An indoor range trains shooters with pistols and pistol-calibre carbines on parallel lanes 25 to 100 m long. Its fixed targets teach little about distance and timing, and staff walk the lanes to change them. It needs a slot-guided target robot for each lane: a self-propelled carrier that drives to any distance, shows and hides a chest target, and reports each hit to the range desk by radio.

Spent cases lie on the floor. One person must be able to push the robot between lanes with its power off. An emergency stop must cut every drive without relying on software. Staff change shot-through faces on the lane.

| Need | Target or limit |
|---|---|
| Volume | 150 a year |
| Works cost | at most 5,000 dollars |
| Width, height | at most 680 mm, 1,900 mm |
| Length, target hidden | at most 1,700 mm |
| Mass | at most 98 kg |
| Supply and motors | 25.6 V, to suit the range's chargers; 520 W rated in all |
| Travel speed | at least 1.7 m/s |
| Stop from full speed, power cut | within 1.5 m |
| Show or hide | within 1.5 s |
| Target with its sensors | 3 kg |
| Paper | 500 x 500 mm, its middle 1.25 to 1.6 m above the floor |
| Hit position | within 5 mm |
| Stray fire | level 9 mm rounds (8 g, 360 m/s), up to 5 degrees off the lane's axis, must not reach motors, batteries or circuit boards |
| Floor slot | 25 mm wide, 30 mm deep, straight |
| Day's work on one charge | 200 return runs of 50 m, 600 target moves |
| Climate | -10 to 45 °C, up to 85% humidity, no water |

# The design

## What the lane asks for

A 9 mm round brings 0.008 x 360 = 2.9 N s. Spread over 104 kg, my summed estimate of the mass, that is 0.03 m/s, so a hit is a plate problem and not a stability problem. The larger loads are my own: starting, stopping and swinging 3 kg of target.

| Choice | Taken | Rejected, and why |
|---|---|---|
| Hiding the target | tilt it 90 degrees downrange | Turned edge-on, the 110 mm deep box still shows above the armour |
| Travel drive | one motor on a solid axle | Two wheel motors need two drivers and two brakes, yet the slot already steers. Cost decides |
| Stand | four fixed legs | A lift adds mass and cost, and the brief asks for one height |
| Armour | separate plates over what matters | One plate 600 wide and 1,127 high weighs 42 kg; mine weigh 27 kg |

## Stopping rounds without carrying a wall

All armour is 8 mm wear steel. A 600 x 300 plate covers the chassis. Two 70 mm strips cover the legs, on rubber mounts. A T-shaped shield covers the head with its 300 mm stem and the foot of the raised target with its 600 mm crossbar.

The lower plate leans back 18 degrees and the shield leans forward 20. Splash running up the middle 300 mm of the lower plate therefore meets the shield's stem about 750 mm above the floor. From the outer 150 mm on each side it passes behind the crossbar and on upward; before release, firing at the plate must show where it ends.

The case is 180 wide and its rear corner lies about 500 behind the stem's edge, so it is covered to atan(60 / 500) = 6.8 degrees. The head's battery is sunk 33 mm into the case to stay inside that shadow.

## Driving and stopping

The wheels are 125 mm. At 3,000 rpm through 10:1 they give 1.96 m/s. The 400 W motor gives 1.27 x 10 x 0.91, about 11.5 N m, or 184 N at the tyres. Rolling drag at 2% takes 20 N, which leaves about 1.6 m/s².

The axle crosses the whole tub, so the motor lies behind it and drives by 06B chain. Chain pull is 12 N m / 28.9 mm = 415 N. With half the robot's weight on one wheel, the 20 mm axle sees 512 N x 53 mm / 785 mm³ = 35 MPa at its bearing. At the sprocket the chain adds 415 N x 84 mm / 785 mm³ = 44 MPa; the keyway's notch must still be counted.

A spring-applied 1 N m brake on the motor's tail gives about 11 N m at the axle, or 176 N. The stop takes 1.96² / (2 x 176 / 104) = 1.1 m, plus the brake's delay. At a grip of 0.6 this needs 293 N on the front tyres, 29% of the weight. I estimate that they slip at 12.4 N m, so the driver is limited to 12. That 3% rests on an assumed grip: grip and front load must be measured before release.

The brake has a latching hand release for pushing. A switch on it keeps the drive dead until the lever is back at rest.

## Staying in the slot, and leaving it

Two 22 mm rollers, 365 mm apart, run in the 25 mm slot. Their 3 mm of play allows 0.5 degrees of yaw. Each sits on a post that slides 30 mm: 20 below the floor for running, 10 above it for pushing. An index plunger locks both positions, so a spent case can't lift a roller out. Brushes clear the front wheels' path on the run back to the shooter. On the run out the rear wheels have none, and nothing clears the slot, where a 9 mm case fills the 10 mm under a roller. Rear brushes and slot ploughs must be added.

## Swinging the target

Lying flat, the box pulls 3 x 9.81 x 0.495 = 14.6 N m; arm and clamp bring it to 16. A torsion spring returns 63 N mm x 100 degrees = 6.3 N m, which leaves 10 to lift. Reaching 144 degrees/s in 0.15 s takes another 15, plus what the motor's own rotor needs.

A 120 W worm gearmotor gives 10.5 N m. Through 20 and 50 teeth that is 10.5 x 2.5 x 0.95 = 24.9 N m. That covers the lift twice over, and a start may briefly use the 40 N m that the current limit allows. The 50:1 worm is there to hold the target without power.

Cams signal 14 degrees before each end. The motor slows, then lays a steel shoe on a polyurethane pad. At the 40 N m current limit the pad takes 40 / 0.038 = 1,050 N.

## A target that survives being shot

The paper needs 500 x 500 clear. Cedar battens stand 547 apart, and 550 is free between foot and top batten, so normal hits pass only through the two faces of 1 mm polypropylene. Each face has eight screws. Three shock-wave sensors and their amplifier sit in the aluminium foot, behind the crossbar while the target is up. A round slowed below about 343 m/s brings no shock wave, so they must be shown to hear it pierce the faces. And 6 °C shifts 500 mm of sound path by 5 mm: the box needs a thermometer, which isn't in the model yet.

## Materials and processes at 150 a year

This volume pays for no press tools or moulds, and the cost limit confirms it.

| Pieces | Material | Process and what it asks |
|---|---|---|
| Tub, deck, hatches | S235, 2 and 3 mm | laser and bend; inside radius equal to thickness |
| Head's case and lid, chain guard | 5052, 2 mm | laser and bend, same radius; case TIG-welded |
| Shield, lower armour, leg guards | wear steel 450 HB, 8 mm | laser; flat, low-hydrogen welding |
| Rails, legs | S235 tube, 20 x 2 | sawn; sleeves carry the bolts through |
| Axles, guide posts, tilt shaft | C45 | turned |
| Gear, pinion | 42CrMo4 | turned and hobbed |
| Bearing cheeks | 6061 | milled, main seats in one set-up |
| Target arm; clamp | 6061; S355 | laser, holes drilled in a jig |
| Brake cover | 3003 | spun |
| Head battery's cover | PA12 | powder printed |

Motors, reducer, brake, bearings, rear wheels, chain, batteries and driver are bought.

In steel, the head's case, its lid and the chain guard would weigh 5 kg more, and rear wheels with iron centres another 1.3. The case can be aluminium because it only encloses: the tilt drive's cheeks are screwed through its floor to the steel head plate. The hatches stay steel, since splash running down the leg guards lands on the front one.

## Power, wiring and the stop

A return run takes about 2.45 kJ at the wheels, or 4.1 kJ from the battery at 60% efficiency. Two hundred take 227 Wh of the chassis battery's 1,024. Six hundred target moves at 307 W for a full second take 51 Wh of the head's 92.

Separate batteries keep motor current out of the mast. One cable inside the right rear leg carries data and the stop loop; a free loop feeds the target. The stop button has two contacts. One drops the travel contactor and brake, the other switches off the tilt bridge.

## Building and servicing

The welded tub takes axle, drive and electronics, then armour and deck. Guides, stand, head, shield and target follow; battery, door and hatches close last. The chassis battery slides out through a rear door. Two hatches open the chain and the electronics. The tyres pass 2 mm under the deck's skirt, so wheels come off with the deck in place.

## Check against the brief

| Target | Verdict |
|---|---|
| Works cost | not costed, which must be done before release; one travel motor and processes without moulds or press tools serve it |
| Width, height | met: 600 and 1,717 mm |
| Length, target hidden | met: 1,476 mm |
| Mass | missed: about 104 kg estimated |
| Supply, motors | met: 25.6 V, 400 + 120 W |
| Speed | met: 1.96 m/s |
| Stop | to be tested; 1.1 m plus brake delay |
| Show or hide | to be tested; depends on the creep onto the pads |
| 3 kg target | met for the lift: 10 of 24.9 N m; starts to be tested |
| Paper | met: middle at 1,410 to 1,450 mm, clear of the shield's top edge |
| Hit position | not shown for slow rounds or changing temperature; to be tested; 5 mm is 15 µs of sound |
| Stray fire | cover met, 6.4 degrees at the lid; plate to be tested |
| Slot | fit met: roller 22 wide, 20 deep; cases in the slot unsolved |
| Day's work | to be tested; standby draw not included, to be added |
| Climate | to be tested; see below. The batteries mustn't be charged below 0 °C; the range must be asked where it charges |
| Pushing, emergency stop, face change | provided by hand release, hard-wired contacts and eight screws a face; the force to push it, and to turn it on four fixed wheels, to be worked out and tested |
| Volume | met in choice of process |

Weak spots that stay open:

- 6 mm armour would save 6.8 kg, which the mass needs. I keep 8 until 6 has been shot at.
- Lying flat, the box shows 140 mm of its edge on each side of the stem, with the outer two sensors behind it.
- The mast plug is covered to 3.4 degrees only, and a short run of its cable rises above the lower armour. Cutting the stop loop stops the robot.
- The 2 mm deck under a hard push on a guide knob, and a rear wheel striking a kerb, need testing.
- Held at 12 A in 45 °C air, the head's upper transistors reach their limit; only starts and short stalls are allowed, so the head board must get a time limit.
- Changing the brake means taking the deck off.

## Six kilograms too many

Before the model that follows can be released, 6 mm armour must pass the firing. It takes my estimate from 104.4 to 97.6 kg. That leaves only 0.4 kg for the rear brushes, slot ploughs and thermometer still to be added, so a built robot must be weighed with them; if it passes 98, the rest must come out of the steel of tub and stand, and their stiffness must be worked out again.

Thinner armour also takes weight off the front tyres. I estimate that they then slip at about 10.8 N m, below the driver's 12 and the brake's 11. This torque must be worked out for the lighter robot, and the driver's limit and the brake must follow it. The model has none of these changes yet: it still shows the 8 mm armour and the present driver limit and brake.

design.py (build123d, millimetres) builds the pieces and their assembly, and ends with product, the parts list, where each made piece names the folder of its shop programs. Its other words: bodies: what moves as one, the first standing still; joins: how the copies of a body hold; joints: a tree, each at 0 in the pose drawn; flexible: thin and springy; stops: copies that meet at the end of a range; couples: gears, screws, belts and cables; rolls: how it runs on the floor; springs: their two ends; cables: drawn only; order: each copy with the way it comes from, and how far; show: about six seconds of the product at work; along: threaded on before the wire is fixed; digs: goes into the ground; yearly: how many are made in a year; spec: the ratings, loads, sizes and flows of such a product; drives: what moves each axis; tools: tool points with their payload; unit: two parts of one bought reducer or screw. Part 1 of 4:

FILE: design.py
"""Slot-guided shooting range target robot: a battery trolley, a fixed stand and a head that drops an acoustic target box.

x runs across the lane, y downrange (the shooter is at -y) and z up; y = 0 is the face of the raised target.
"""
import math

from build123d import *


X, Y, Z = Vector(1, 0, 0), Vector(0, 1, 0), Vector(0, 0, 1)
SIDES = (-1, 1)
ON = (Align.CENTER, Align.CENTER, Align.MIN)
UNDER = (Align.CENTER, Align.CENTER, Align.MAX)

# ---------------------------------------------------------------- stock and fasteners
SHEET, TUB_T, PLATE, ARMOUR_T = 2, 3, 5, 8  # steel gauges; each is bent on a radius of its thickness
TUBE, TUBE_WALL, TUBE_R = 20, 2, 3  # square tube of rails and legs
CRUSH_D, CRUSH_WALL, CRUSH_HOLE, CRUSH_SINK = 10, 1.5, 10.2, 13  # sleeves that carry the bolts through it, and their weld chamfer
LEAD_IN, CENTRE_D = 0.5, 4  # chamfer on shaft ends and bores, and centre holes
EDGE_BREAK = 0.4  # on the cut edges of armour and plates
CLEAR = {3: 3.4, 4: 4.5, 5: 5.5, 6: 6.6, 8: 9, 10: 11, 12: 12.5}  # ISO 273 clearance holes, the M12 one closer than the standard
CAP_HEAD = {3: (5.5, 3, 2.5), 4: (7, 4, 3), 5: (8.5, 5, 4), 6: (10, 6, 5), 8: (13, 8, 6)}  # ISO 4762: diameter, height, key
BUTTON_HEAD = {4: (7.6, 2.2, 2.5), 5: (9.5, 2.75, 3), 6: (10.5, 3.3, 4), 8: (14, 4.4, 5)}  # ISO 7380
PAN_HEAD = {2.9: (5.6, 2.4), 3: (5.6, 2.4)}  # ISO 7045 and ISO 7049: diameter, height
HEX_HEAD = {6: (10, 4), 10: (16, 6.4)}  # ISO 4017: across flats, height
LOCK_NUT = {5: (8, 4.7, 6.2), 6: (10, 5.2, 7), 8: (13, 6.8, 9.2), 10: (16, 8.4, 11.4), 12: (18, 10.8, 14.4)}  # ISO 7040: across flats, hexagon, height
WASHER = {5: (5.3, 15, 1), 6: (6.4, 12, 1.6), 8: (8.4, 24, 2), 12: (13, 24, 2.5), 16: (17, 30, 3)}  # ISO 7089, the M5 and M8 ones ISO 7093: bore, outside, thickness
CLINCH = {4: (7.9, 2, 5.4), 5: (8.7, 2, 6.4), 6: (11, 4, 8.7)}  # clinch nuts: body, height, hole
KEY = {5: (5, 3, 2.3), 6: (6, 3.5, 2.8), 8: (7, 4, 3.3)}  # DIN 6885 by width: height, depth in the shaft, depth in the hub
STANDOFF_D, STANDOFF_H = 4.2, 12
RELIEF_D, RELIEF_W, STUD_PILOT = 9.4, 3, 4.5  # thread relief of the M12 studs, and their pilot for wall and washer
GLAND_HOLE, SOCKET_HOLE, SWITCH_HOLE = 12.3, 16.3, 22.3  # panel holes for M12 glands, GX16 sockets and 22 mm switches

# ---------------------------------------------------------------- chassis
TUB_W, TUB_Z, TUB_FRONT, TUB_REAR, TUB_FLANGE = 380, 22, -480, 125, 32
WALL_INSET = 6  # the front wall stands inside the tub; the rear one is flush and welded from within
DECK_W, DECK_Z, DECK_FRONT, DECK_REAR, SKIRT_H = 524, 205, -497, 143, 78  # the wheels pull off under the skirt
LEAN = 18  # of the lower armour and the deck's ends
DECK_SCREW_X, DECK_SCREW_YS = 209, (-450, -265, -80, 105)
HATCH_W, HATCH_L, HATCH_LAP, HATCH_PITCH = 302, 180, 16, 90  # over the electronics and over the drive
HATCH_OFFSET, HATCH_NOTCH, TONGUE_LAP = 65, (68, 46), 10  # each hatch is notched round a guide's lock, which stands on a tongue of the deck
DOOR_W, DOOR_TOP, DOOR_LAP, DOOR_SCREW_ZS = 278, 180, 17, (45, 160)  # the battery slides out through the rear wall
PANEL_X, PANEL_Z, CHARGE_Z = 162, 150, 105  # isolator and charging socket beside that door
NOTCH_W, NOTCH_Z = 384, 183  # opening for them in the rear skirt
OUTRIGGER_X, OUTRIGGER_ZS, OUTRIGGER_T = 300, (10, 45), 20  # the arm at each rear corner: tip, underside and top, thickness
BUFFER_X, BUFFER_Z, BUFFER_D, BUFFER_L, BUFFER_STUD, OUTRIGGER_SCREWS = 166, 50, 50, 61, 28, ((-11, -14), (11, 14))
ANTENNA_Y = 92
RAIL_X, RAIL_FRONT, RAIL_REAR, RAIL_Z = 165, -440, 132, 275
ARMOUR_W, ARMOUR_H, ARMOUR_Y, ARMOUR_Z = 600, 300, -572, 26  # y and z of its lower front edge
ARMOUR_BOLT_YS, ARMOUR_BOLT_Z = (-450, -385), 160
ARMOUR_PLAY = 0.5  # on each side, so that the welded brackets slide over the coated tub; their bolts draw them in
BRUSH_Y, BRUSH_ZS = -503, (38, 52)
TUB_X, FLOOR_Z, TUB_TOP = TUB_W / 2, TUB_Z + TUB_T, DECK_Z - SHEET
ARMOUR_BRACKET_X = TUB_X + ARMOUR_PLAY
RAIL_L, RAIL_POST_L = RAIL_REAR - RAIL_FRONT - TUBE, RAIL_Z - DECK_Z - TUBE / 2  # along their middles
WALL_X, PANEL_Y = TUB_X - TUB_T, TUB_REAR

# ---------------------------------------------------------------- travel
WHEEL_D, RIM_D, TYRE_W, WHEEL_X = 125, 105, 40, 200  # WHEEL_X: inner end of the hubs
DRIVE_Y, IDLER_Y = -405, 0
HUB_L, HUB_BOSS, HUB_DISH, HUB_DISH_D = 45, 40, 5, 90
AXLE_D, AXLE_END_D, END_TAP = 20, 17, 18
IDLER_L, IDLER_BORE, COLLAR_D, STUD_L = 50, 15, 30, 23
UNIT_BOLTS, AXLE_HOLE = 90, 36  # UCFL204 flange units
CHAIN_PITCH, CHAIN_LINKS, SPROCKET_TEETH, CHAIN_X = 9.525, 70, 19, 28  # ISO 606 06B-1
SPROCKET_T, SPROCKET_L, SPROCKET_HUB = 5.3, 25, 45
MOTOR_Z = 100
CHAIN_GUARD_X, CHAIN_GUARD_W, CHAIN_GUARD_R, CHAIN_GUARD_FOOT = 57, 38, 38, 28
CHAIN_GUARD_YS, OIL_HOLE = (-205, -145), 10  # under the rear hatch; unscrewed, the guard slides aside along the axle
REDUCER_X, REDUCER_L, REDUCER_PILOT, REDUCER_PCD, TRAVEL_RATIO = 10, 85, 40, 52, 10  # 60 mm planetary reducer
MOTOR_SIZE, MOTOR_L, MOTOR_PILOT, MOTOR_PCD, MOTOR_SHAFT = 60, 115, 50, 70, 14  # 60 mm servo flange
BRAKE_D, BRAKE_L, BRAKE_PCD, BRAKE_BORE, ENCODER_PLATE = 56, 37, 48, 8, 1.5
RELEASE_R, RELEASE_D, RELEASE_L, RELEASE_TURN, RELEASE_SLOT, RELEASE_ZS = 34, 8, 78, 18, (32, 12), (16, 22)  # the brake's hand release ends outside the cover, whose slot follows the chain's take-up
RELEASE_SWITCH_XS, RELEASE_SWITCH_W, RELEASE_SWITCH_ZS = (-14, -6), 6, (23, 36)  # the microswitch on the brake that reads its hand release
BRACKET_L, BRACKET_FOOT, BRACKET_SLOT, BRACKET_XS, BRACKET_PITCH = 114, 85, 16, (-55, -25), 84  # slots tension the chain
COVER_D, COVER_H, COVER_T, COVER_FLANGE, COVER_PCD, COVER_HOLE, COVER_R = 100, 63, 1.5, 132, 118, 96, 6
# Each guide post is worked by its knob over the deck. An index plunger locks it raised, as drawn, to wheel the robot about, or lowered into the lane's 25 mm slot.
GUIDE_YS, GUIDE_D, GUIDE_NOSE, GUIDE_PLAY, GUIDE_Z, GUIDE_DROP = (-447, -82), 24, (20, 10), 0.15, 10, 30  # GUIDE_Z: the raised roller over the floor
GUIDE_NECK, GUIDE_GROOVE, GUIDE_HOLE, KNOB_D, KNOB_H, KNOB_STUD = 20, (13.5, 6.2), 26, 32, 29, 16
LOCK_XS, LOCK_W, LOCK_H, LOCK_BORE, LOCK_AXIS, LOCK_SCREWS = (-21, 29), 40, 30, 21, 21, ((-15, -14), (15, 14))  # unscrewed, it lifts out with post and roller
PLUNGER_D, PLUNGER_L, PLUNGER_PIN, PLUNGER_TRAVEL = 10, 17, 5, 5  # index plunger M10 x 1
SLEEVE_D, SLEEVE_PILOT, SLEEVE_L, BUSH_D, BUSH_L = 36, 33, 50, 27, 20  # wrapped bushes 24 x 27 x 20
ROLLER_D, ROLLER_W, ROLLER_L, ROLLER_STUD, ROLLER_SHANK, ROLLER_TAP = 22, 12, 13.2, 23, 11, 25  # KR22 track roller
LANE_SENSOR_XS, LANE_SENSOR_Y, LANE_SENSOR_Z, SENSOR_L = (-160, -110, -60), -250, 17, 50  # over the floor's end strips, slow-down and home magnets
AXLE_Z = WHEEL_D / 2
CHAIN_SPAN = (CHAIN_LINKS - SPROCKET_TEETH) / 2 * CHAIN_PITCH
CHAIN_SLOPE = math.asin((MOTOR_Z - AXLE_Z) / CHAIN_SPAN)
MOTOR_Y = DRIVE_Y + CHAIN_SPAN * math.cos(CHAIN_SLOPE)
HUB_BORE_L = HUB_L - HUB_DISH
AXLE_X, SHOULDER_X = WHEEL_X + HUB_BORE_L - 0.5, WHEEL_X - WASHER[16][2]  # the end screw draws the hub onto a steel washer at the shoulder
AXLE_STEPS = [(AXLE_END_D - 0.02, AXLE_X - SHOULDER_X), (AXLE_D, 2 * SHOULDER_X), (AXLE_END_D - 0.02, AXLE_X - SHOULDER_X)]
AXLE_KEYWAYS = [(-WHEEL_X - HUB_BORE_L / 2, AXLE_END_D, 5, 32), (CHAIN_X + 10, AXLE_D, 6, 20), (WHEEL_X + HUB_BORE_L / 2, AXLE_END_D, 5, 32)]  # place, shaft, key width, length
STUB_STEPS = [(12, STUD_L), (COLLAR_D, WHEEL_X - TUB_X), (IDLER_BORE - 0.04, IDLER_L - 0.5)]
GUIDE_TOP = DECK_Z + LOCK_H + GUIDE_DROP  # raised, the post's shoulder meets the lock block; lowered, the knob's washer lies on it
GUIDE_L = GUIDE_TOP - GUIDE_Z - ROLLER_L
GUIDE_STEPS = [(GUIDE_NECK, GUIDE_TOP - DECK_Z), (GUIDE_D - GUIDE_PLAY, DECK_Z - GUIDE_Z - ROLLER_L - GUIDE_NOSE[1]), GUIDE_NOSE]
GUIDE_GROOVES = [LOCK_H - LOCK_AXIS + drop - GUIDE_L for drop in (0, GUIDE_DROP)]
HATCH_YS = (GUIDE_YS[0] + HATCH_OFFSET, GUIDE_YS[1] - HATCH_OFFSET)
SLEEVE_STEPS = [(SLEEVE_PILOT, TUB_T), (SLEEVE_D, SLEEVE_L - TUB_T)]

# ---------------------------------------------------------------- supply and controls, all under the deck
BATTERY_W, BATTERY_L, BATTERY_H = 240, 175, 130
GRIP_W, GRIP_H, GRIP_DEPTH, GRIP_D, GRIP_Z = 130, 60, 35, 12, 88  # its handle, sunk in the face behind the door
DOCK_X, DOCK_Z, DOCK_LIP, DOCK_PITCH = 80, 35, 60, 48  # it slides onto a plug in its tray's lip
DOCK_BODY, DOCK_FLANGE, DOCK_NOSE, DOCK_PLAY = (32, 18, 26), (60, 24, 3), 22, 0.6
STRAP_W, STRAP_YS, STRAP_SCREW_X, STRAP_PLAY = 30, (-30, 50), 140, 1.5
PAD_W, PAD_H, PAD_T, PAD_Z, PAD_SQUEEZE = 200, 25, 10, 32, 3  # on the door; it presses the battery against the tray's lip
LEDGE, LEDGE_L, LEDGE_Z = 25, 110, 118
TRAY_W, TRAY_L, TRAY_Y, TRAY_LIP, MOUNT_X, MOUNT_PITCH, MOUNT_H, MOUNT_STUD = 366, 170, -378, 14, 173, 80, 20, 18
TRAY_NOTCH = 36  # round the front guide post
DRIVER_AT, DRIVER_HOLES = (-58, -383), 142
CONTACTOR_AT, CONTACTOR_HOLES = (100, -335), 56
RISER = (-70, -280)  # where the lane sensors' leads climb behind the tray
BOARD_W, BOARD_L, BOARD_T, BOARD_EDGE, BOARD_R = 100, 80, 1.6, 5, 3  # control board
CONTROL_AT = (80, -412)
CONTROL_PLUGS = {"drive": (-35, 33), "brake": (-24, 33), "coil": (-14, 33), "mast": (0, 33), "end": (14, 33), "supply": (32, 33), "antenna": (28, -24),
                 "home": (-44, 16), "slow": (-44, 2), "release": (22, 33)}
TRAY_Z = LEDGE_Z + MOUNT_H
BATTERY_Y, BATTERY_Z = PANEL_Y - PAD_T + PAD_SQUEEZE - BATTERY_L / 2, FLOOR_Z + SHEET
STRAP_Z = BATTERY_Z + BATTERY_H + STRAP_PLAY

# ---------------------------------------------------------------- stand
BASE_W, BASE_FRONT, BASE_REAR, BASE_BOLT_YS = 360, -290, 10, (-270, -10)
WINDOW_W, WINDOW_L = 296, 174  # in the base plate, for a key on the chain's tensioning screws
LEG_X, LEG_YS, LEG_L = 125, (-255, -35), 415
TOP_W, TOP_FRONT, TOP_REAR = 280, -300, 138
CABLE_X, CABLE_HOLE, LEG_CABLE_Z = 45, 12, 337  # the mast cable climbs inside the right rear leg
GUARD_W, GUARD_L, GUARD_Z, GUARD_POST_PITCH, GUARD_POST_D, GUARD_GAP = 70, 390, 490, 250, 20, 62
CUSHION_D, CUSHION_H, CUSHION_NUT, GUARD_POST_TAP = 25, 30, 6, 20  # the rear half of each stand-off is a rubber mount, which takes the blow of a hit
GUARD_POST_L = GUARD_GAP - CUSHION_H
SHIELD_W, SHIELD_BAR, SHIELD_STEM, SHIELD_H, SHIELD_LEAN, SHIELD_Y, SHIELD_Z = 600, 170, 300, 500, 20, -312, 683
GUSSET_X, GUSSET_H, GUSSET_FOOT, GUSSET_SCREW_X, GUSSET_SCREW_YS = 95, 200, 44, 126, (-285, -190)
LEG_Z = RAIL_Z + PLATE
HEAD_Z = LEG_Z + LEG_L + PLATE

# ---------------------------------------------------------------- head; heights count from its underside
CASE_W, CASE_FRONT, CASE_REAR, CASE_H = 180, -250, 120, 196
LID_H, LID_SLOPE, LID_SKIRT = 235, 35, 35
LID_PLAY = CLINCH[5][1]  # the skirt bears on clinch nuts that stand on the case's outside
RIB_HS, RIB_W, RIB_REAR, RIB_FRONTS = (80, 140), 12, 112, (-232, -62)  # the right ribs end at the pack
LID_SCREW_H, LID_SCREW_Y, LID_SCREW_X = 178, -45, 50
SLOT_W, SLOT_FRONT, SLOT_H = 18, -3, 138  # way of the arm through lid and rear wall
GASKET_W, GASKET_T, WIPER_W, WIPER_T = 12, 3, 44, 3  # dust seals: foam tape that the skirt squeezes by a third, and a lip along the arm
HEAD_SCREW_X, HEAD_SCREW_YS = 75, (-232, -40)
HEAD_SWITCH_H, HEAD_CHARGE_X = 130, -50  # isolator and charging socket on the front wall, behind the shield
HEAD_SOCKET_Y, HEAD_SOCKET_H, LID_GLAND_AT = -5, 112, (-42, 62)
BUTTON_Y = -170  # the stop button stands on the lid, behind the shield and clear of the target's sweep
HEAD_BOARD_AT, HEAD_BOARD_L = (0, -180), 100
HEAD_PLUGS = {"pack": (37.5, 41), "motor": (-10, 26), "stop": (44, 2), "mast": (28, -43), "target": (-29, -43), "up": (-8, -43), "down": (8, -43)}
PACK_BOX_L, PACK_BOX_H, PACK_BOX_T, PACK_BOX_R, PACK_BOX_WALL, PACK_Y, PACK_H = 165, 170, 22, 30, 2.5, -152, 120
PACK_SIZE, PACK_T, PACK_DROP, PACK_FOAM = 116, 48, 15, 6  # two layers of eight 18650 cells and their board
POCKET_W, POCKET_DEPTH = PACK_SIZE + 1, 33  # the pack is sunk into the case, where the shield covers it
POCKET_TAB, POCKET_PLAY = 20, 0.3  # tabs on the pocket's rim locate it in notches of the case side
PACK_SCREWS = [(u, v) for u in (-68, 68) for v in (-55, 30)]
CASE_X = CASE_W / 2

# ---------------------------------------------------------------- tilt; (u, v) count downrange and up from the shaft
TILT_Y, TILT_H, TILT_RANGE = 62, 175, 90
MODULE, PINION_TEETH, GEAR_TEETH, BACKLASH = 2, 20, 50, 0.1
GEAR_W, GEAR_BOSS, GEAR_BOSS_D, GEAR_PCD, PINION_W = 18, 2.5, 62, 46, 20
CHEEK_X, CHEEK_T, CHEEK_FRONT, CHEEK_REAR, CHEEK_TOP, CHEEK_R = 68, 15, -40, 52, 28, 6
DRIVE_SCREW_US, CHEEK_SCREW_U, CHEEK_TAP = (-30, 36), 4, 16
TIE_US, TIE_V, TIE_D, TIE_SEAT = (-28, 40), -141, 18, (12, 5.5)  # the rods' spigots sit in bored seats and line the cheeks up
TILT_BEARING, PINION_BEARING = (20, 42, 12, 27), (15, 32, 9, 20.4)  # 6004 and 6002: bore, outside, width, inner ring
TILT_SHAFT_D, ARBOR_D, PINION_SHAFT_D, CLIP_GROOVE = 25, 32, 18, (23.9, 1.3)  # DIN 471 groove
WAVE_ID, WAVE_OD, WAVE_T, WAVE_H = 25.3, 35, 0.4, 1.2  # wave washer under that clip, 2.1 high when free; it takes up the scatter of the arm's plate
WORM_W, WORM_PILOT, WORM_PCD, WORM_BORE, WORM_HUB_L, WORM_OFFSET = 56, 55, 65, 14, 63, 30  # size 030 worm gearbox
WORM_SEAT, WORM_HOLE = (WORM_PILOT + 0.04, 3), 30  # recess for its pilot and room for its hub
ARM_T, ARM_DISC_R, ARM_NECK, ARM_JOG, ARM_TAP = 15, 60, 44, (66, 100), 17  # the disc screens the lid's slot at every angle
DOWEL_D, DOWEL_HOLE, DOG_R, DOG_ANGLE, DOG_L = 10, 9.98, 38, -8, 55
STOP_W, STOP_L = 20, 25  # the dog's square shoe lands flat on a pad of hard polyurethane at each end
SEAT_PLAY, SEAT_FLOAT, SEAT_LIP = 0.01, 0.4, 3  # the outer rings slide in H7 seats, and those on the right have room to float
SPRING_WIRE, SPRING_R, SPRING_COILS, SPRING_PITCH, SPRING_X, SPRING_LEG = 4.5, 20, 9, 5.1, -64, 42
SPRING_PIN_R, SPRING_PIN_ANGLE, SPRING_ANCHOR_ANGLE = 42, 170, -10
CAM_XS, CAM_T, CAM_D, CAM_LOBE_R, CAM_LOBE_W, SENSOR_GAP = (39, 59), 10, 42, 27, 14, 1.2
CAM_LEAD = 14  # each lobe reaches its switch so many degrees before the end; the motor brakes in 7 and creeps onto the pad
SENSOR_PLATE_VS, SENSOR_PLATE_TAP = (-48, -18), 11
TILT_Z = HEAD_Z + TILT_H
CENTRES = MODULE * (PINION_TEETH + GEAR_TEETH) / 2
GEAR_END = ARM_T / 2 + GEAR_BOSS + GEAR_W
PINION_X, WORM_END = GEAR_END + 1 - PINION_W, WORM_W / 2 + WORM_HUB_L / 2 - CHEEK_X
GROOVE_X = GEAR_END + WAVE_H
TIE_SPIGOT = (TIE_SEAT[0] - 0.02, TIE_SEAT[1] - 0.5)
TIE_STEPS = [TIE_SPIGOT, (TIE_D, 2 * CHEEK_X), TIE_SPIGOT]
CAM_TURN = math.degrees(math.asin(CAM_LOBE_W / 2 / CAM_LOBE_R)) - CAM_LEAD
TILT_JOURNAL, PINION_JOURNAL = ((bearing[0] + 0.01, bearing[2]) for bearing in (TILT_BEARING, PINION_BEARING))  # m5
TILT_SHAFT_STEPS = [TILT_JOURNAL, (TILT_SHAFT_D, 4), (ARBOR_D, CHEEK_X - 4 - ARM_T / 2), (TILT_SHAFT_D - 0.02, CHEEK_X + ARM_T / 2), TILT_JOURNAL]
PINION_STEPS = [(WORM_BORE - 0.02, 60), (PINION_SHAFT_D, PINION_X - WORM_END), (MODULE * (PINION_TEETH + 2), PINION_W), (PINION_SHAFT_D, CHEEK_X - PINION_X - PINION_W), PINION_JOURNAL]
TILT_KEYWAY, PINION_KEYWAY = ((GEAR_END - ARM_T / 2) / 2, TILT_SHAFT_D, 8, 32), (WORM_END - 30, WORM_BORE, 5, 32)

# ---------------------------------------------------------------- target box; heights count from its underside
BOX_W, BOX_H, BOX_D, BOX_Z, BOX_FOOT_W, BOX_CORNER = 580, 690, 110, 1025, 320, 30  # BOX_CORNER: slope of the cut corners
FACE_T, FOOT_T, FOOT_H, BATTEN_T = 1, 1.5, 125, 15
FACE_TUCK, FACE_PLAY = 15, 0.5  # the faces, which are shot through and changed, slip in behind the foot's webs
CLAMP_W, CLAMP_BAR, CLAMP_STEM, CLAMP_T, CLAMP_H, CLAMP_SCREW_HS = 200, 24, 36, 10, 37, (-40, -10)
PILLAR_X, PILLAR_D = 62, 16
PICKUP_XS, PICKUP_H, PICKUP_HOLE, PICKUP_D = (-200, 0, 200), 92, 18, 14.5
BOX_SOCKET_X, CLIP_X = -255, -120  # the target's cable runs under the box's left half
CLIP_DROP, CLIP_REACH, CLIP_T = 3.7, 10.5, 2.4  # P-clip for a 5 mm cable
FACE_SCREW_HS, FACE_SCREW_XS, BATTEN_SCREW_YS, BATTEN_SCREW_H, PILOT_D = (160, 400, 630), (-140, 140), (22, 88), 110, 2
AMP_W, AMP_L = 90, 70
AMP_PLUGS = {"left": (-24, -27), "middle": (0, -27), "right": (24, -27), "out": (-15, 27)}
BOX_SHOULDER = (BOX_W - BOX_FOOT_W) / 2 * math.tan(math.radians(BOX_CORNER))
BATTEN_X, BATTEN_Z = BOX_W / 2 - FOOT_T - BATTEN_T / 2, 80
FACE_SCREWS = [(s * BATTEN_X, h) for s in SIDES for h in FACE_SCREW_HS] + [(x, BOX_H - BATTEN_T / 2) for x in FACE_SCREW_XS]
TOP_BATTEN_HOLES = [(s * BATTEN_X, y - BOX_D / 2) for s in SIDES for y in BATTEN_SCREW_YS]
FACE_Y, TOP_BATTEN_L = FOOT_T + FACE_PLAY, BOX_W - 2 * FOOT_T
BATTEN_W, SIDE_BATTEN_L = BOX_D - 2 * (FACE_Y + FACE_T), BOX_H - BATTEN_T - BATTEN_Z
PILLAR_L = BOX_D - 2 * FOOT_T
BOX_OUTLINE = [(-BOX_W / 2, BOX_SHOULDER), (-BOX_FOOT_W / 2, 0), (BOX_FOOT_W / 2, 0), (BOX_W / 2, BOX_SHOULDER)]


# ================================================================ helpers
def at(origin, z=Z, x=None):
    """A place whose own z axis points along z."""
    z = Vector(z)
    return Plane(origin, x_dir=x or (Y if abs(z.X) > 0.1 else X), z_dir=z).location


def polar(r, degrees):
    return r * math.cos(math.radians(degrees)), r * math.sin(math.radians(degrees))


def circle_of(d, count, start=45):
    return [polar(d / 2, start + 360 * k / count) for k in range(count)]


def corners(w, l, centre=(0, 0)):
    return [(centre[0] + s * w / 2, centre[1] + t * l / 2) for s in SIDES for t in SIDES]


def holes(d, places, depth=1500):
    """Holes that reach half the depth to each side of their places."""
    with Locations(*places):
        Cylinder(d / 2, depth, mode=Mode.SUBTRACT)


def tapped(d, places, depth):
    """Blind threads that go in against the z axis of their places, with the tap drill running on for three pitches."""
    pitch = {5: 0.8, 6: 1, 8: 1.25, 10: 1}[d]
    r, end = (d - pitch) / 2, depth + 3 * pitch
    tool = Solid.revolve(Face(Wire.make_polygon([(0, 0, 0), (d / 2, 0, 0), (d / 2, 0, -depth), (r, 0, -depth), (r, 0, -end), (0, 0, -end - 0.6 * r)])), 360, Axis.Z)
    with Locations(*places):
        add(tool, mode=Mode.SUBTRACT)


def bar(d, z0, z1, mode=Mode.ADD):
    with Locations((0, 0, (z0 + z1) / 2)):
        Cylinder(d / 2, abs(z1 - z0), mode=mode)


def block(x0, x1, y0, y1, z0, z1, mode=Mode.ADD):
    with Locations(((x0 + x1) / 2, (y0 + y1) / 2, (z0 + z1) / 2)):
        Box(abs(x1 - x0), abs(y1 - y0), abs(z1 - z0), mode=mode)


def hexagon(flats, z0, z1, mode=Mode.ADD):
    add(Solid.extrude(Face(Wire.make_polygon([(*polar(flats / math.sqrt(3), 60 * k), z0) for k in range(6)])), (0, 0, z1 - z0)), mode=mode)


def outline(points):
    """A face through the points, in either sense."""
    face = Face(Wire.make_polygon(points))
    return face if face.normal_at().Z > 0 else Face(Wire.make_polygon(points[::-1]))


def folded(points, t, r=None):
    """Section of a bent strip: one face runs through the points, the metal lies to their left, and the bends have the inside radius r."""
    r, points = r or t, [Vector(p) for p in points]
    ways = [(b - a).normalized() for a, b in zip(points, points[1:])]
    edges, ends = [], []
    for offset in (0, t):
        last = first = points[0] + Z.cross(ways[0]) * offset
        for corner, a, b in zip(points[1:], ways, ways[1:]):
            left = a.cross(b).Z > 0
            reach = r + t if left else -r
            centre = corner + (Z.cross(a) + Z.cross(b)) * (reach / (1 + a.dot(b)))
            arc = [centre - Z.cross(way) * (reach - offset) for way in (a, (a + b).normalized(), b)]
            edges += [Edge.make_line(last, arc[0]), Edge.make_three_point_arc(*arc)]
            last = arc[2]
        ends.append((first, points[-1] + Z.cross(ways[-1]) * offset))
        edges.append(Edge.make_line(last, ends[-1][1]))
    return Face(Wire(edges + [Edge.make_line(a, b) for a, b in zip(*ends)]))


def flange(plane, angle, span, shape, t):
    """Adds a bend and the flat after it. The plane lies on the sheet's outer face, with x along the start of the bend and y leading off the edge.
    The bend covers span along x; shape outlines the flat from the end of the bend. Gives the plane of that flat."""
    hinge = Axis(plane.origin - plane.z_dir * 2 * t, -plane.x_dir)
    section = Face(Wire.make_polygon([plane.from_local_coords(p) for p in ((span[0], 0, 0), (span[1], 0, 0), (span[1], 0, -t), (span[0], 0, -t))]))
    normal = plane.z_dir * math.cos(math.radians(angle)) + plane.y_dir * math.sin(math.radians(angle))
    flat = Plane(hinge.position + normal * 2 * t, x_dir=plane.x_dir, z_dir=normal)
    add(Solid.revolve(section, angle, hinge))
    add(Solid.extrude(flat.from_local_coords(outline(shape)), -normal * t))
    return flat


def stepped(steps, start=0):
    """Outline (r, z) of a shaft of (diameter, length) steps, with a lead-in on every outer edge."""
    points, z = [], start
    for before, (d, length), after in zip([(0, 0)] + steps, steps, steps[1:] + [(0, 0)]):
        points += [(d / 2 - LEAD_IN, z), (d / 2, z + LEAD_IN)] if d > before[0] else [(d / 2, z)]
        z += length
        points += [(d / 2, z - LEAD_IN), (d / 2 - LEAD_IN, z)] if d > after[0] else [(d / 2, z)]
    return points


def turned(points, bore=0):
    """Adds the body that the outline (r, z) sweeps about z."""
    inside = [(bore / 2 + LEAD_IN, points[-1][1]), (bore / 2, points[-1][1] - LEAD_IN), (bore / 2, points[0][1] + LEAD_IN), (bore / 2 + LEAD_IN, points[0][1])]
    ring = points + (inside if bore else [(0, points[-1][1]), (0, points[0][1])])
    revolve(Face(Wire.make_polygon([(r, 0, z) for r, z in ring])), Axis.Z)


def centre_hole(place):
    with Locations(place):
        Cone(0, CENTRE_D / 2, CENTRE_D / 2, align=UNDER, mode=Mode.SUBTRACT)


def key_seat(z, shaft, width, length):
    """Where a key lies in its shaft: on the +x side, along z."""
    return Plane((shaft / 2 - KEY[width][1], 0, z), x_dir=Z, z_dir=X)


def shaft_keyway(z, shaft, width, length):
    with BuildSketch(key_seat(z, shaft, width, length), mode=Mode.PRIVATE) as seat:
        SlotOverall(length, width)
    extrude(seat.sketch, 10, mode=Mode.SUBTRACT)


def hub_keyway(bore, width):
    block(0, bore / 2 + KEY[width][2], -width / 2, width / 2, -200, 200, Mode.SUBTRACT)


def gear_outline(teeth):
    """Involute teeth of 20 degrees, one of them on +x."""
    pitch = MODULE * teeth / 2
    base, root, tip = pitch * math.cos(math.radians(20)), pitch - 1.25 * MODULE, pitch + MODULE
    involute = lambda r: math.degrees(math.tan(math.acos(base / r)) - math.acos(base / r))
    half = lambda r: 90 / teeth - math.degrees(BACKLASH / 2 / pitch) + involute(pitch) - involute(max(r, base))
    foot = max(root, base)
    edges = []
    for k in range(teeth):
        a, step = 360 * k / teeth, 360 / teeth
        for s in SIDES:
            edges.append(Edge.make_spline([Vector(polar(r, a + s * half(r))) for r in (foot + (tip - foot) * (i / 4) ** 1.5 for i in range(5))]))
            if root < base:
                edges.append(Edge.make_line(polar(root, a + s * half(root)), polar(base, a + s * half(root))))
        edges.append(Edge.make_three_point_arc(polar(tip, a - half(tip)), polar(tip, a), polar(tip, a + half(tip))))
        edges.append(Edge.make_three_point_arc(polar(root, a + half(root)), polar(root, a + step / 2), polar(root, a + step - half(root))))
    return Face(Wire(edges))


def square_tube(z0, z1):
    with BuildSketch(Plane.XY.offset(z0), mode=Mode.PRIVATE) as section:
        RectangleRounded(TUBE, TUBE, TUBE_R)
        RectangleRounded(TUBE - 2 * TUBE_WALL, TUBE - 2 * TUBE_WALL, TUBE_R - TUBE_WALL, mode=Mode.SUBTRACT)
    extrude(section.sketch, z1 - z0)


def sleeve_holes(places):
    holes(CRUSH_HOLE, places, TUBE)
    with Locations(*places):
        Cone(CRUSH_HOLE / 2, CRUSH_SINK / 2, (CRUSH_SINK - CRUSH_HOLE) / 2, align=UNDER, mode=Mode.SUBTRACT)


def board_holes(w, l, centre=(0, 0)):
    return corners(w - 2 * BOARD_EDGE, l - 2 * BOARD_EDGE, centre)


# ================================================================ places
ARMOUR = Plane((0, ARMOUR_Y, ARMOUR_Z), x_dir=X, z_dir=(0, *polar(1, 180 - LEAN)))
SHIELD = Plane((0, SHIELD_Y, SHIELD_Z), x_dir=X, z_dir=(0, *polar(1, 180 + SHIELD_LEAN)))
HEAD, BOX = Pos(0, 0, HEAD_Z), Pos(0, 0, BOX_Z)
TILT = at((0, TILT_Y, TILT_Z), X)
PINION = TILT * Pos(0, -CENTRES, 0)
CHAIN = at((0, DRIVE_Y, AXLE_Z), X) * Rot(0, 0, math.degrees(CHAIN_SLOPE))
AXLE = CHAIN * Rot(0, 0, 90)  # its x axis points through the keys and a gap of the sprocket
OUTPUT = CHAIN * Pos(CHAIN_SPAN, 0, 0) * Rot(0, 0, 90 - 180 / SPROCKET_TEETH)
REDUCER = at((REDUCER_X, MOTOR_Y, MOTOR_Z), X)
MOTOR = REDUCER * Pos(0, 0, -REDUCER_L)
BRAKE = at((REDUCER_X - REDUCER_L - MOTOR_L, MOTOR_Y, MOTOR_Z), -X, -Y)
RELEASE_REST = Rot(0, 0, -RELEASE_TURN / 2)  # on the brake
COVER = at((-TUB_X, MOTOR_Y, MOTOR_Z), -X, -Y)
PACK = at((CASE_X, PACK_Y, HEAD_Z + PACK_H), X)
PACK_SEAT = PACK * Pos(0, -PACK_DROP, -POCKET_DEPTH)
FLIP = Rot(180, 0, 0)
HUBS = [AXLE * FLIP * Pos(0, 0, WHEEL_X), AXLE * Pos(0, 0, WHEEL_X)]
IDLERS = [at((s * WHEEL_X, IDLER_Y, AXLE_Z), X * s) for s in SIDES]
UNITS = [at((s * WALL_X, DRIVE_Y, AXLE_Z), X * -s, Y * s) for s in SIDES]
UNIT_GRUBS = [at((*polar(AXLE_D / 2 + 5, a), 28.5), (*polar(1, a), 0), Z) for a in (30, 150)]
ENCODER_GRUB = at((0, BRAKE_BORE / 2 + 3, 17), Y)
GUIDES = [at((0, y, GUIDE_Z + ROLLER_L), -Z) for y in GUIDE_YS]
PLUNGER = at((LOCK_XS[1], 0, LOCK_AXIS), X)  # in its lock block
OUTRIGGERS = [at((-BUFFER_X, PANEL_Y, BUFFER_Z), Y, -X), at((BUFFER_X, PANEL_Y + OUTRIGGER_T, BUFFER_Z), -Y)]
DOCK = at((DOCK_X, -BATTERY_L / 2, DOCK_Z), Y)  # on the battery's front face
SLEEVES = [Pos(0, y, TUB_Z) for y in GUIDE_YS]
GUARD_ZS = [GUARD_Z + s * GUARD_POST_PITCH / 2 for s in SIDES]
BOX_SOCKET = at((BOX_SOCKET_X, BOX_D / 2, (-BOX_SOCKET_X - BOX_FOOT_W / 2) * math.tan(math.radians(BOX_CORNER))),
                (-math.sin(math.radians(BOX_CORNER)), 0, -math.cos(math.radians(BOX_CORNER))), -Y)
PACK_SOCKET = at((HEAD_CHARGE_X, CASE_FRONT, HEAD_Z + HEAD_SWITCH_H), -Y)
HEAD_SOCKET = at((CASE_X, HEAD_SOCKET_Y, HEAD_Z + HEAD_SOCKET_H), X)
HEAD_SWITCH = at((0, CASE_FRONT, HEAD_Z + HEAD_SWITCH_H), -Y)
STOP_BUTTON = Pos(0, BUTTON_Y, HEAD_Z + LID_H)
DOG = Rot(0, 0, DOG_ANGLE) * Pos(DOG_R, 0)
STOPS = [DOG * Pos(0, STOP_W), Rot(0, 0, -TILT_RANGE) * DOG * Pos(0, -STOP_W)]

DECK_SCREWS = [(s * DECK_SCREW_X, y) for s in SIDES for y in DECK_SCREW_YS]
HATCH_HOLES = corners(HATCH_W - HATCH_LAP, HATCH_PITCH)
HATCH_SCREWS = [(x, middle + y) for middle in HATCH_YS for x, y in HATCH_HOLES]
DOOR_HOLES = [(s * (DOOR_W - DOOR_LAP + 1) / 2, z - FLOOR_Z) for s in SIDES for z in DOOR_SCREW_ZS]
BRACKET_SCREWS = [(x, MOTOR_Y + s * BRACKET_PITCH / 2) for x in BRACKET_XS for s in SIDES]
CHAIN_GUARD_SCREWS = [(CHAIN_GUARD_X + CHAIN_GUARD_FOOT - 10, y) for y in CHAIN_GUARD_YS]
LOCK_BLOCK_SCREWS = [(u, y + v) for y in GUIDE_YS for u, v in LOCK_SCREWS]
OUTRIGGER_BOLTS = [(s * (BUFFER_X + u), BUFFER_Z + v - FLOOR_Z) for s in SIDES for u, v in OUTRIGGER_SCREWS]  # in the rear wall
DOCK_HOLES = [(s * DOCK_PITCH / 2, 0) for s in SIDES]
STRAP_SCREWS = [(s * STRAP_SCREW_X, y) for y in STRAP_YS for s in SIDES]
MOUNTS = corners(2 * MOUNT_X, MOUNT_PITCH, (0, TRAY_Y))
MODULE_SCREWS = [(x + s * pitch / 2, y) for (x, y), pitch in ((DRIVER_AT, DRIVER_HOLES), (CONTACTOR_AT, CONTACTOR_HOLES)) for s in SIDES]
BASE_BOLTS = [(s * RAIL_X, y) for s in SIDES for y in BASE_BOLT_YS]
LEGS = [(s * LEG_X, y) for y in LEG_YS for s in SIDES]
GUSSET_SCREWS = [(s * GUSSET_SCREW_X, y) for s in SIDES for y in GUSSET_SCREW_YS]
HEAD_SCREWS = [(s * HEAD_SCREW_X, y) for s in SIDES for y in HEAD_SCREW_YS]
DRIVE_SCREWS = [(s * (CHEEK_X + CHEEK_T / 2), TILT_Y + u) for s in SIDES for u in DRIVE_SCREW_US]  # through the head plate as well
CHEEK_SCREWS = [(s * (CHEEK_X + CHEEK_T / 2), TILT_Y + CHEEK_SCREW_U) for s in SIDES]  # these hold the drive in the case on the bench
UNIT_BOLT_PLACES = [at((s * TUB_X, DRIVE_Y + t * UNIT_BOLTS / 2, AXLE_Z), X * s) for s in SIDES for t in SIDES]
ARMOUR_BOLT_PLACES = [at((s * TUB_X, y, ARMOUR_BOLT_Z), X * s) for s in SIDES for y in ARMOUR_BOLT_YS]
COVER_SCREW_PLACES = [COVER * Pos(*p, 0) for p in circle_of(COVER_PCD, 3, 90)]
LID_SCREW_PLACES = ([at((s * CASE_X, LID_SCREW_Y, LID_SCREW_H), X * s) for s in SIDES] + [at((s * LID_SCREW_X, CASE_REAR, LID_SCREW_H), Y) for s in SIDES])
REDUCER_HOLES = [at((PLATE, u, MOTOR_Z - FLOOR_Z + v), X) for u, v in circle_of(REDUCER_PCD, 4)]
LEDGE_HOLES = [at((WALL_X - MOUNT_X, TUB_T, s * MOUNT_PITCH / 2), Y) for s in SIDES]
RAIL_HOLES = [at((s * TUBE / 2, 0, y - (RAIL_FRONT + RAIL_REAR) / 2), X * s) for s in SIDES for y in BASE_BOLT_YS]
GUARD_HOLES = [at((0, s * TUBE / 2, z - LEG_Z), Y * s) for s in SIDES for z in GUARD_ZS]
LEG_CABLE_HOLE = at((-TUBE / 2, 0, LEG_CABLE_Z - LEG_Z), -X)
ARM_THREADS = [at((-TILT_Y, BOX_Z - TILT_Z + h, 0), -X) for h in CLAMP_SCREW_HS]
SENSOR_PLATE_THREADS = [at((CHEEK_FRONT, v, CHEEK_T / 2), -X) for v in SENSOR_PLATE_VS]
BATTEN_SCREW_PLACES = [at((s * BOX_W / 2, y, BATTEN_SCREW_H), X * s) for s in SIDES for y in BATTEN_SCREW_YS]
CLIP_SCREW = (CLIP_X, BOX_D / 2 - CLIP_REACH)


def behind(plane, z):
    """y of the back of a leaning armour plate at the height z."""
    n = plane.z_dir
    return plane.origin.Y + (-ARMOUR_T - n.Z * (z - plane.origin.Z)) / n.Y


# ================================================================ chassis
def make_tub():
    half = [(TUB_X, TUB_Z), (TUB_X, TUB_TOP - TUB_T), (TUB_X + TUB_FLANGE, TUB_TOP - TUB_T)]
    with BuildPart() as tub:
        with BuildSketch(Plane.XZ.offset(-TUB_REAR)):
            add(folded([(-x, z) for x, z in half[::-1]] + half, TUB_T))
        extrude(amount=TUB_REAR - TUB_FRONT)
        holes(AXLE_HOLE, [at((0, DRIVE_Y, AXLE_Z), X)])
        holes(CLEAR[12], [at((0, IDLER_Y, AXLE_Z), X)])
        holes(CLEAR[10], UNIT_BOLT_PLACES + ARMOUR_BOLT_PLACES, 20)
        holes(COVER_HOLE, [COVER], 20)
        holes(CLINCH[4][2], COVER_SCREW_PLACES, 20)
        holes(CLINCH[6][2], DECK_SCREWS + BRACKET_SCREWS + STRAP_SCREWS)
        holes(CLINCH[5][2], CHAIN_GUARD_SCREWS)
        holes(CLEAR[12], [(x, LANE_SENSOR_Y) for x in LANE_SENSOR_XS])
        holes(SLEEVE_PILOT + 0.3, [(0, y) for y in GUIDE_YS])
    return tub.part


def make_front_wall():
    with BuildPart() as wall:
        with BuildSketch() as blank:
            Rectangle(2 * WALL_X, TUB_TOP - FLOOR_Z, align=(Align.CENTER, Align.MIN))
            fillet(blank.vertices().group_by(Axis.Y)[0], TUB_T + 1)
        extrude(amount=TUB_T)
    return wall.part


def make_rear_wall():
    with BuildPart() as wall:
        add(make_front_wall())
        with BuildSketch():
            RectangleRounded(DOOR_W - 2 * DOOR_LAP, 2 * (DOOR_TOP - 6 - FLOOR_Z), 8)
        extrude(amount=TUB_T, mode=Mode.SUBTRACT)
        holes(CLINCH[5][2], DOOR_HOLES)
        holes(SWITCH_HOLE, [(PANEL_X, PANEL_Z - FLOOR_Z)])
        holes(SOCKET_HOLE, [(PANEL_X, CHARGE_Z - FLOOR_Z)])
        holes(CLEAR[8], OUTRIGGER_BOLTS + [(s * BUFFER_X, BUFFER_Z - FLOOR_Z) for s in SIDES])
    return wall.part


def make_battery_door():
    with BuildPart() as door:
        with BuildSketch():
            with Locations((0, SHEET)):
                RectangleRounded(DOOR_W, DOOR_TOP - BATTERY_Z, 6, align=(Align.CENTER, Align.MIN))
        extrude(amount=-TUB_T)
        holes(CLEAR[5], DOOR_HOLES)
    return door.part


def make_ledge():
    with BuildPart() as ledge:
        with BuildSketch(Plane.XY.offset(-LEDGE_L / 2)):
            Rectangle(LEDGE, TUB_T, align=Align.MIN)
            Rectangle(TUB_T, LEDGE, align=Align.MIN)
        extrude(amount=LEDGE_L)
        holes(CLEAR[6], LEDGE_HOLES)
    return ledge.part

def make_deck():
    t, slope = SHEET, math.tan(math.radians(LEAN))
    side, rear = DECK_W / 2 - 2 * t, DECK_REAR - 2 * t * math.tan(math.radians(90 - LEAN) / 2)  # where the bends begin
    drop, long = SKIRT_H - 2 * t, SKIRT_H / math.cos(math.radians(LEAN)) - (DECK_REAR - rear)
    skirt = [(DECK_FRONT, 0), (rear - 1, 0), (rear - 1, 3), (DECK_REAR + (2 * t + 3) * slope, 3), (DECK_REAR + SKIRT_H * slope, drop), (DECK_FRONT - drop * slope, drop)]
    tail = [(side - 1, 0), (side - 1, 4), (side + t - 0.4, 4), (side + t - 0.4, long)]
    with BuildPart() as deck:
        block(-side, side, DECK_FRONT, rear, -t, 0)
        for s in SIDES:
            flange(Plane((s * side, 0, 0), x_dir=Y * -s, z_dir=Z), 90, (-s * DECK_FRONT, -s * (rear - 1)), [(-s * y, v) for y, v in skirt], t)
        back = flange(Plane((0, rear, 0)), 90 - LEAN, (1 - side, side - 1), tail + [(-x, v) for x, v in tail[::-1]], t)
        with BuildSketch(back):
            with Locations((0, (DECK_Z - NOTCH_Z) / math.cos(math.radians(LEAN)) - (DECK_REAR - rear))):
                RectangleRounded(NOTCH_W, 2 * SKIRT_H, 10, align=(Align.CENTER, Align.MIN))
        extrude(amount=-t, mode=Mode.SUBTRACT)
        with BuildSketch():
            with Locations(*[(0, y) for y in HATCH_YS]):
                RectangleRounded(HATCH_W - 2 * HATCH_LAP, HATCH_L - 2 * HATCH_LAP, 15)
            with Locations(*[(0, y) for y in GUIDE_YS]):
                RectangleRounded(*[size + 2 * TONGUE_LAP for size in HATCH_NOTCH], TONGUE_LAP, mode=Mode.SUBTRACT)
        extrude(amount=-t, mode=Mode.SUBTRACT)
        holes(GUIDE_HOLE, [(0, y) for y in GUIDE_YS], 10)
        holes(CLINCH[5][2], HATCH_SCREWS + LOCK_BLOCK_SCREWS, 10)
        holes(CLEAR[6], DECK_SCREWS, 10)
        holes(GLAND_HOLE, [(CABLE_X, LEG_YS[1]), (0, ANTENNA_Y)], 10)
    return deck.part


def make_hatch():
    with BuildPart() as hatch:
        with BuildSketch():
            RectangleRounded(HATCH_W, HATCH_L, 10)
            with Locations((0, HATCH_NOTCH[1] / 2 - HATCH_OFFSET)):
                RectangleRounded(HATCH_NOTCH[0], HATCH_L, 3, align=(Align.CENTER, Align.MAX), mode=Mode.SUBTRACT)
        extrude(amount=SHEET)
        holes(CLEAR[5], HATCH_HOLES)
    return hatch.part


def make_crush_sleeve():
    with BuildPart() as sleeve:
        bar(CRUSH_D, -TUBE, 0)
        holes(CRUSH_D - 2 * CRUSH_WALL, [(0, 0)])
    return sleeve.part


def make_rail():
    with BuildPart() as rail:
        square_tube(-RAIL_L / 2 - TUBE, RAIL_L / 2 + TUBE)
        for s in SIDES:
            split(bisect_by=Plane((0, 0, s * RAIL_L / 2), z_dir=(1, 0, -s)))
        sleeve_holes(RAIL_HOLES)
    return rail.part


def make_rail_post():
    with BuildPart() as post:
        square_tube(0, RAIL_POST_L + TUBE)
        split(bisect_by=Plane((0, 0, RAIL_POST_L), z_dir=(1, 0, -1)))
    return post.part


def make_lower_armour():
    with BuildPart() as armour:
        with BuildSketch():
            RectangleRounded(ARMOUR_W, ARMOUR_H, 3, align=(Align.CENTER, Align.MIN))
        extrude(amount=-ARMOUR_T)
    return armour.part


def make_armour_bracket():
    top, low, rear, heel = TUB_TOP - 12, BRUSH_ZS[0] - 10, ARMOUR_BOLT_YS[1] + 20, BRUSH_Y + 15
    with BuildPart() as bracket:
        with BuildSketch() as blank:
            add(outline([(rear, top), (behind(ARMOUR, top), top), (behind(ARMOUR, low + 15), low + 15), (BRUSH_Y - 20, low), (heel, low), (heel, 100), (heel + 40, ARMOUR_BOLT_Z - 22), (rear, ARMOUR_BOLT_Z - 22)]))
            fillet(blank.vertices().filter_by(lambda v: v.X > heel - 1), 6)
        extrude(amount=PLATE)
        holes(CLEAR[10], [(y, ARMOUR_BOLT_Z) for y in ARMOUR_BOLT_YS])
        holes(CLEAR[5], [(BRUSH_Y, z) for z in BRUSH_ZS])
    return bracket.part


def make_brush():
    with BuildPart() as brush:
        block(-8, 8, BRUSH_ZS[0] - 8, BRUSH_ZS[1] + 8, 0, 55)
        for k in range(9):
            block(-4, 4, 1, BRUSH_ZS[0] - 8, 2 + 5.8 * k, 6.6 + 5.8 * k)  # tufts
        holes(5, [(0, z) for z in BRUSH_ZS], 30)
    return brush.part


def make_outrigger():
    """Origin on the buffer's axis; x runs outward and y up."""
    r, tip, (low, top) = BUFFER_D / 2, OUTRIGGER_X - BUFFER_X, (z - BUFFER_Z for z in OUTRIGGER_ZS)
    with BuildPart() as arm:
        with BuildSketch() as blank:
            add(outline([(-r, -r), (r, -r), (-low, low), (tip, low), (tip, top), (2 * r - top, top), (r, r), (-r, r)]))
            fillet(blank.vertices(), 8)
        extrude(amount=OUTRIGGER_T)
        holes(8, [(0, 0), *OUTRIGGER_SCREWS])  # tapped M8
    return arm.part


def make_buffer():
    r = BUFFER_D / 2
    with BuildPart() as buffer:
        with BuildSketch(Plane.XZ):
            with BuildLine():
                Polyline((0, BUFFER_L), (0, -BUFFER_STUD), (4, -BUFFER_STUD), (4, 0), (r, 0), (r, 3))
                Spline((r, 3), (0.7 * r, 0.65 * BUFFER_L), (0, BUFFER_L), tangents=((-0.1, 1), (-1, 0)))
            make_face()
        revolve(axis=Axis.Z)
    return buffer.part


# ================================================================ travel drive
def make_drive_axle():
    with BuildPart() as axle:
        turned(stepped(AXLE_STEPS, -AXLE_X))
        for keyway in AXLE_KEYWAYS:
            shaft_keyway(*keyway)
        tapped(8, [at((0, 0, s * AXLE_X), Z * s) for s in SIDES], END_TAP)
    return axle.part


def hub_outline():
    back, r = HUB_L - TYRE_W, RIM_D / 2
    return [(HUB_BOSS / 2 - LEAD_IN, 0), (HUB_BOSS / 2, LEAD_IN), (HUB_BOSS / 2, back), (r - 1, back), (r, back + 1), (r, HUB_L - 1), (r - 1, HUB_L),
            (HUB_DISH_D / 2, HUB_L), (HUB_DISH_D / 2 - HUB_DISH, HUB_BORE_L)]


def make_wheel_hub():
    with BuildPart() as hub:
        turned(hub_outline(), AXLE_END_D)
        hub_keyway(AXLE_END_D, 5)
    return hub.part


def make_tyre(bore):
    with BuildPart() as tyre:
        bar(WHEEL_D, 0, TYRE_W)
        fillet(tyre.edges().filter_by(GeomType.CIRCLE), 3)
        holes(bore, [(0, 0)])
    return tyre.part


def make_idler_centre():
    with BuildPart() as centre:
        with Locations((0, 0, IDLER_L / 2)):
            Cylinder(RIM_D / 2, TYRE_W)
            Cylinder(47, TYRE_W, mode=Mode.SUBTRACT)
            Cylinder(48, 5.6)
            with PolarLocations(35, 6):
                Box(27, 4.5, 28)
            Cylinder(22.5, IDLER_L - 1)
            Cylinder(15.5, IDLER_L, mode=Mode.SUBTRACT)
        holes(35, [(0, 0, 0), (0, 0, IDLER_L)], 23)
    return centre.part


def make_idler_bearings():
    with BuildPart() as bearings:
        bar(20, 0, IDLER_L)
        for z in (0.8, IDLER_L - 11.2):
            bar(35, z, z + 10.4)
        holes(IDLER_BORE, [(0, 0)])
    return bearings.part


def stub_outline():
    """An M12 stud, its relief and the pilot that fills the wall and centres the washer; then, from z = 0, the collar and the journal."""
    relief = -STUD_PILOT - RELIEF_W
    return [(5, -STUD_L), (6, 1 - STUD_L), (6, relief), (RELIEF_D / 2, relief), (RELIEF_D / 2, -STUD_PILOT), (6, -STUD_PILOT)] + stepped(STUB_STEPS, -STUD_L)[2:]


def make_stub_axle():
    with BuildPart() as stub:
        turned(stub_outline())
        tapped(8, [(0, 0, STUB_STEPS[1][1] + STUB_STEPS[2][1])], END_TAP)
    return stub.part


def make_guide_post():
    with BuildPart() as post:
        turned(stepped(GUIDE_STEPS, -GUIDE_L))
        with Locations(*[(0, 0, z) for z in GUIDE_GROOVES]):  # for the plunger's pin
            Cylinder(GUIDE_D, GUIDE_GROOVE[1], mode=Mode.SUBTRACT)
            Cylinder(GUIDE_GROOVE[0] / 2, GUIDE_GROOVE[1])
        tapped(10, [(0, 0, 0)], ROLLER_TAP)  # M10 x 1, with its mouth reamed for the roller's plain shank
        tapped(8, [at((0, 0, -GUIDE_L), -Z)], END_TAP)
    return post.part


def make_guide_knob():
    with BuildPart() as knob:
        with Locations((0, 0, KNOB_H - KNOB_D / 2)):
            Sphere(KNOB_D / 2)
        split(bisect_by=Plane.XY)
        bar(8, -KNOB_STUD, 0)
    return knob.part


def make_lock_block():
    with BuildPart() as lock:
        block(*LOCK_XS, -LOCK_W / 2, LOCK_W / 2, 0, LOCK_H)
        holes(LOCK_BORE, [(0, 0)])
        holes(CLEAR[5], LOCK_SCREWS)
        holes(PLUNGER_D, [PLUNGER], 2 * LOCK_XS[1])  # tapped M10 x 1
    return lock.part


def make_plunger_body():
    with BuildPart() as body:
        turned([(PLUNGER_D / 2 - 0.6, -PLUNGER_L), (PLUNGER_D / 2, 0.6 - PLUNGER_L), (PLUNGER_D / 2, 0)])
        hexagon(13, 0, 6)
        holes(PLUNGER_PIN + 0.06, [(0, 0)])
    return body.part


def make_plunger_pin():
    r, tip = PLUNGER_PIN / 2, -PLUNGER_L - PLUNGER_TRAVEL
    with BuildPart() as pin:
        turned([(r - 0.4, tip), (r, tip + 0.4), (r, 6.3), (6.5, 6.3), (6.5, 13), (10.5, 18), (10.5, 26.3)])
        fillet(pin.edges().group_by(Axis.Z)[-1], 6)
    return pin.part


def make_guide_sleeve():
    with BuildPart() as sleeve:
        turned(stepped(SLEEVE_STEPS), BUSH_D)
    return sleeve.part


def make_guide_bush():
    with BuildPart() as bush:
        turned([(BUSH_D / 2 - 0.4, 0), (BUSH_D / 2, 1), (BUSH_D / 2, BUSH_L - 1), (BUSH_D / 2 - 0.4, BUSH_L)])
        holes(GUIDE_D, [(0, 0)])
    return bush.part


def make_roller_stud():
    with BuildPart() as pin:
        turned([(4.5, -ROLLER_STUD), (5, 0.5 - ROLLER_STUD), (5, 0), (8.5, 0), (8.5, 2), (6.5, 2), (6.5, ROLLER_L - 2), (8.5, ROLLER_L - 2), (8.5, ROLLER_L)])
        hexagon(5, 9, 14, Mode.SUBTRACT)
    return pin.part


def make_guide_roller():
    with BuildPart() as roller:
        bar(ROLLER_D, (ROLLER_L - ROLLER_W) / 2, (ROLLER_L + ROLLER_W) / 2)
        chamfer(roller.edges().filter_by(GeomType.CIRCLE), 0.4)
        holes(13.1, [(0, 0)])
        holes(17.2, [(0, 0, 0), (0, 0, ROLLER_L)], 4.1)
    return roller.part


def make_unit_housing():
    with BuildPart() as housing:
        with BuildSketch():
            Circle(30)
            with Locations((-UNIT_BOLTS / 2, 0), (UNIT_BOLTS / 2, 0)):
                Circle(11.5)
            make_hull()
        extrude(amount=12)
        bar(56, 12, 25.5)
        with Locations(Pos(0, 0, 19.5) * Rot(0, 0, -50) * Rot(0, 90, 0)):  # grease nipple
            Cylinder(3.5, 34, align=ON)
            Cylinder(2.2, 38, align=ON)
        bar(47, 6.5, 23.5, Mode.SUBTRACT)
        holes(44, [(0, 0)])
        holes(12, [(s * UNIT_BOLTS / 2, 0) for s in SIDES])
    return housing.part


def make_unit_outer_ring():
    with BuildPart() as ring:
        bar(47, 6.5, 23.5)
        holes(28.3, [(0, 0)])
    return ring.part


def make_unit_inner_ring():
    with BuildPart() as ring:
        turned(stepped([(28.2, 31)], 2.3), AXLE_D)
        holes(6, UNIT_GRUBS, 14)
    return ring.part


def make_sprocket(bore, key):
    pitch_r, tip_r, seat = CHAIN_PITCH / 2 / math.sin(math.pi / SPROCKET_TEETH), 31, 3.25
    with BuildPart() as sprocket:
        with BuildSketch(Plane.XY.offset(-SPROCKET_T / 2)):
            Circle(tip_r)
            with PolarLocations(pitch_r, SPROCKET_TEETH):
                Circle(seat, mode=Mode.SUBTRACT)
                Polygon((-1, -3), (3, -4.6), (3, 4.6), (-1, 3), align=None, mode=Mode.SUBTRACT)
        extrude(amount=SPROCKET_T)
        bar(SPROCKET_HUB, 0, SPROCKET_L - SPROCKET_T / 2)
        holes(bore, [(0, 0)])
        hub_keyway(bore, key)
        with Locations(at((0, 0, SPROCKET_L / 2), Y)):
            Cylinder(3, SPROCKET_HUB, align=ON, mode=Mode.SUBTRACT)  # M6 for the set screw
    return sprocket.part


def make_chain():
    r, run = CHAIN_PITCH / 2 / math.sin(math.pi / SPROCKET_TEETH), CHAIN_SPAN / CHAIN_PITCH
    upper = [Vector(k * CHAIN_PITCH, r) if k < run else Vector(CHAIN_SPAN, 0) + Vector(polar(r, 90 - (k - run) * 360 / SPROCKET_TEETH)) for k in range(CHAIN_LINKS // 2)]
    pins = upper + [Vector(CHAIN_SPAN, 0) - p for p in upper]
    links = [Location((p + q) / 2, (0, 0, math.degrees(math.atan2(q.Y - p.Y, q.X - p.X)))) for p, q in zip(pins, pins[1:] + pins[:1])]
    with BuildPart() as chain:
        for places, inside, thick in ((links[::2], 2.9, 1.4), (links[1::2], 4.3, 1.1)):
            with BuildSketch(Plane.XY.offset(inside), Plane.XY.offset(-inside - thick)):
                with Locations(*places):
                    SlotCenterToCenter(CHAIN_PITCH, 8.2)
            extrude(amount=thick)
        with Locations(*pins):
            Cylinder(3.17, 5.8)
            Cylinder(1.64, 13.5)
    return chain.part
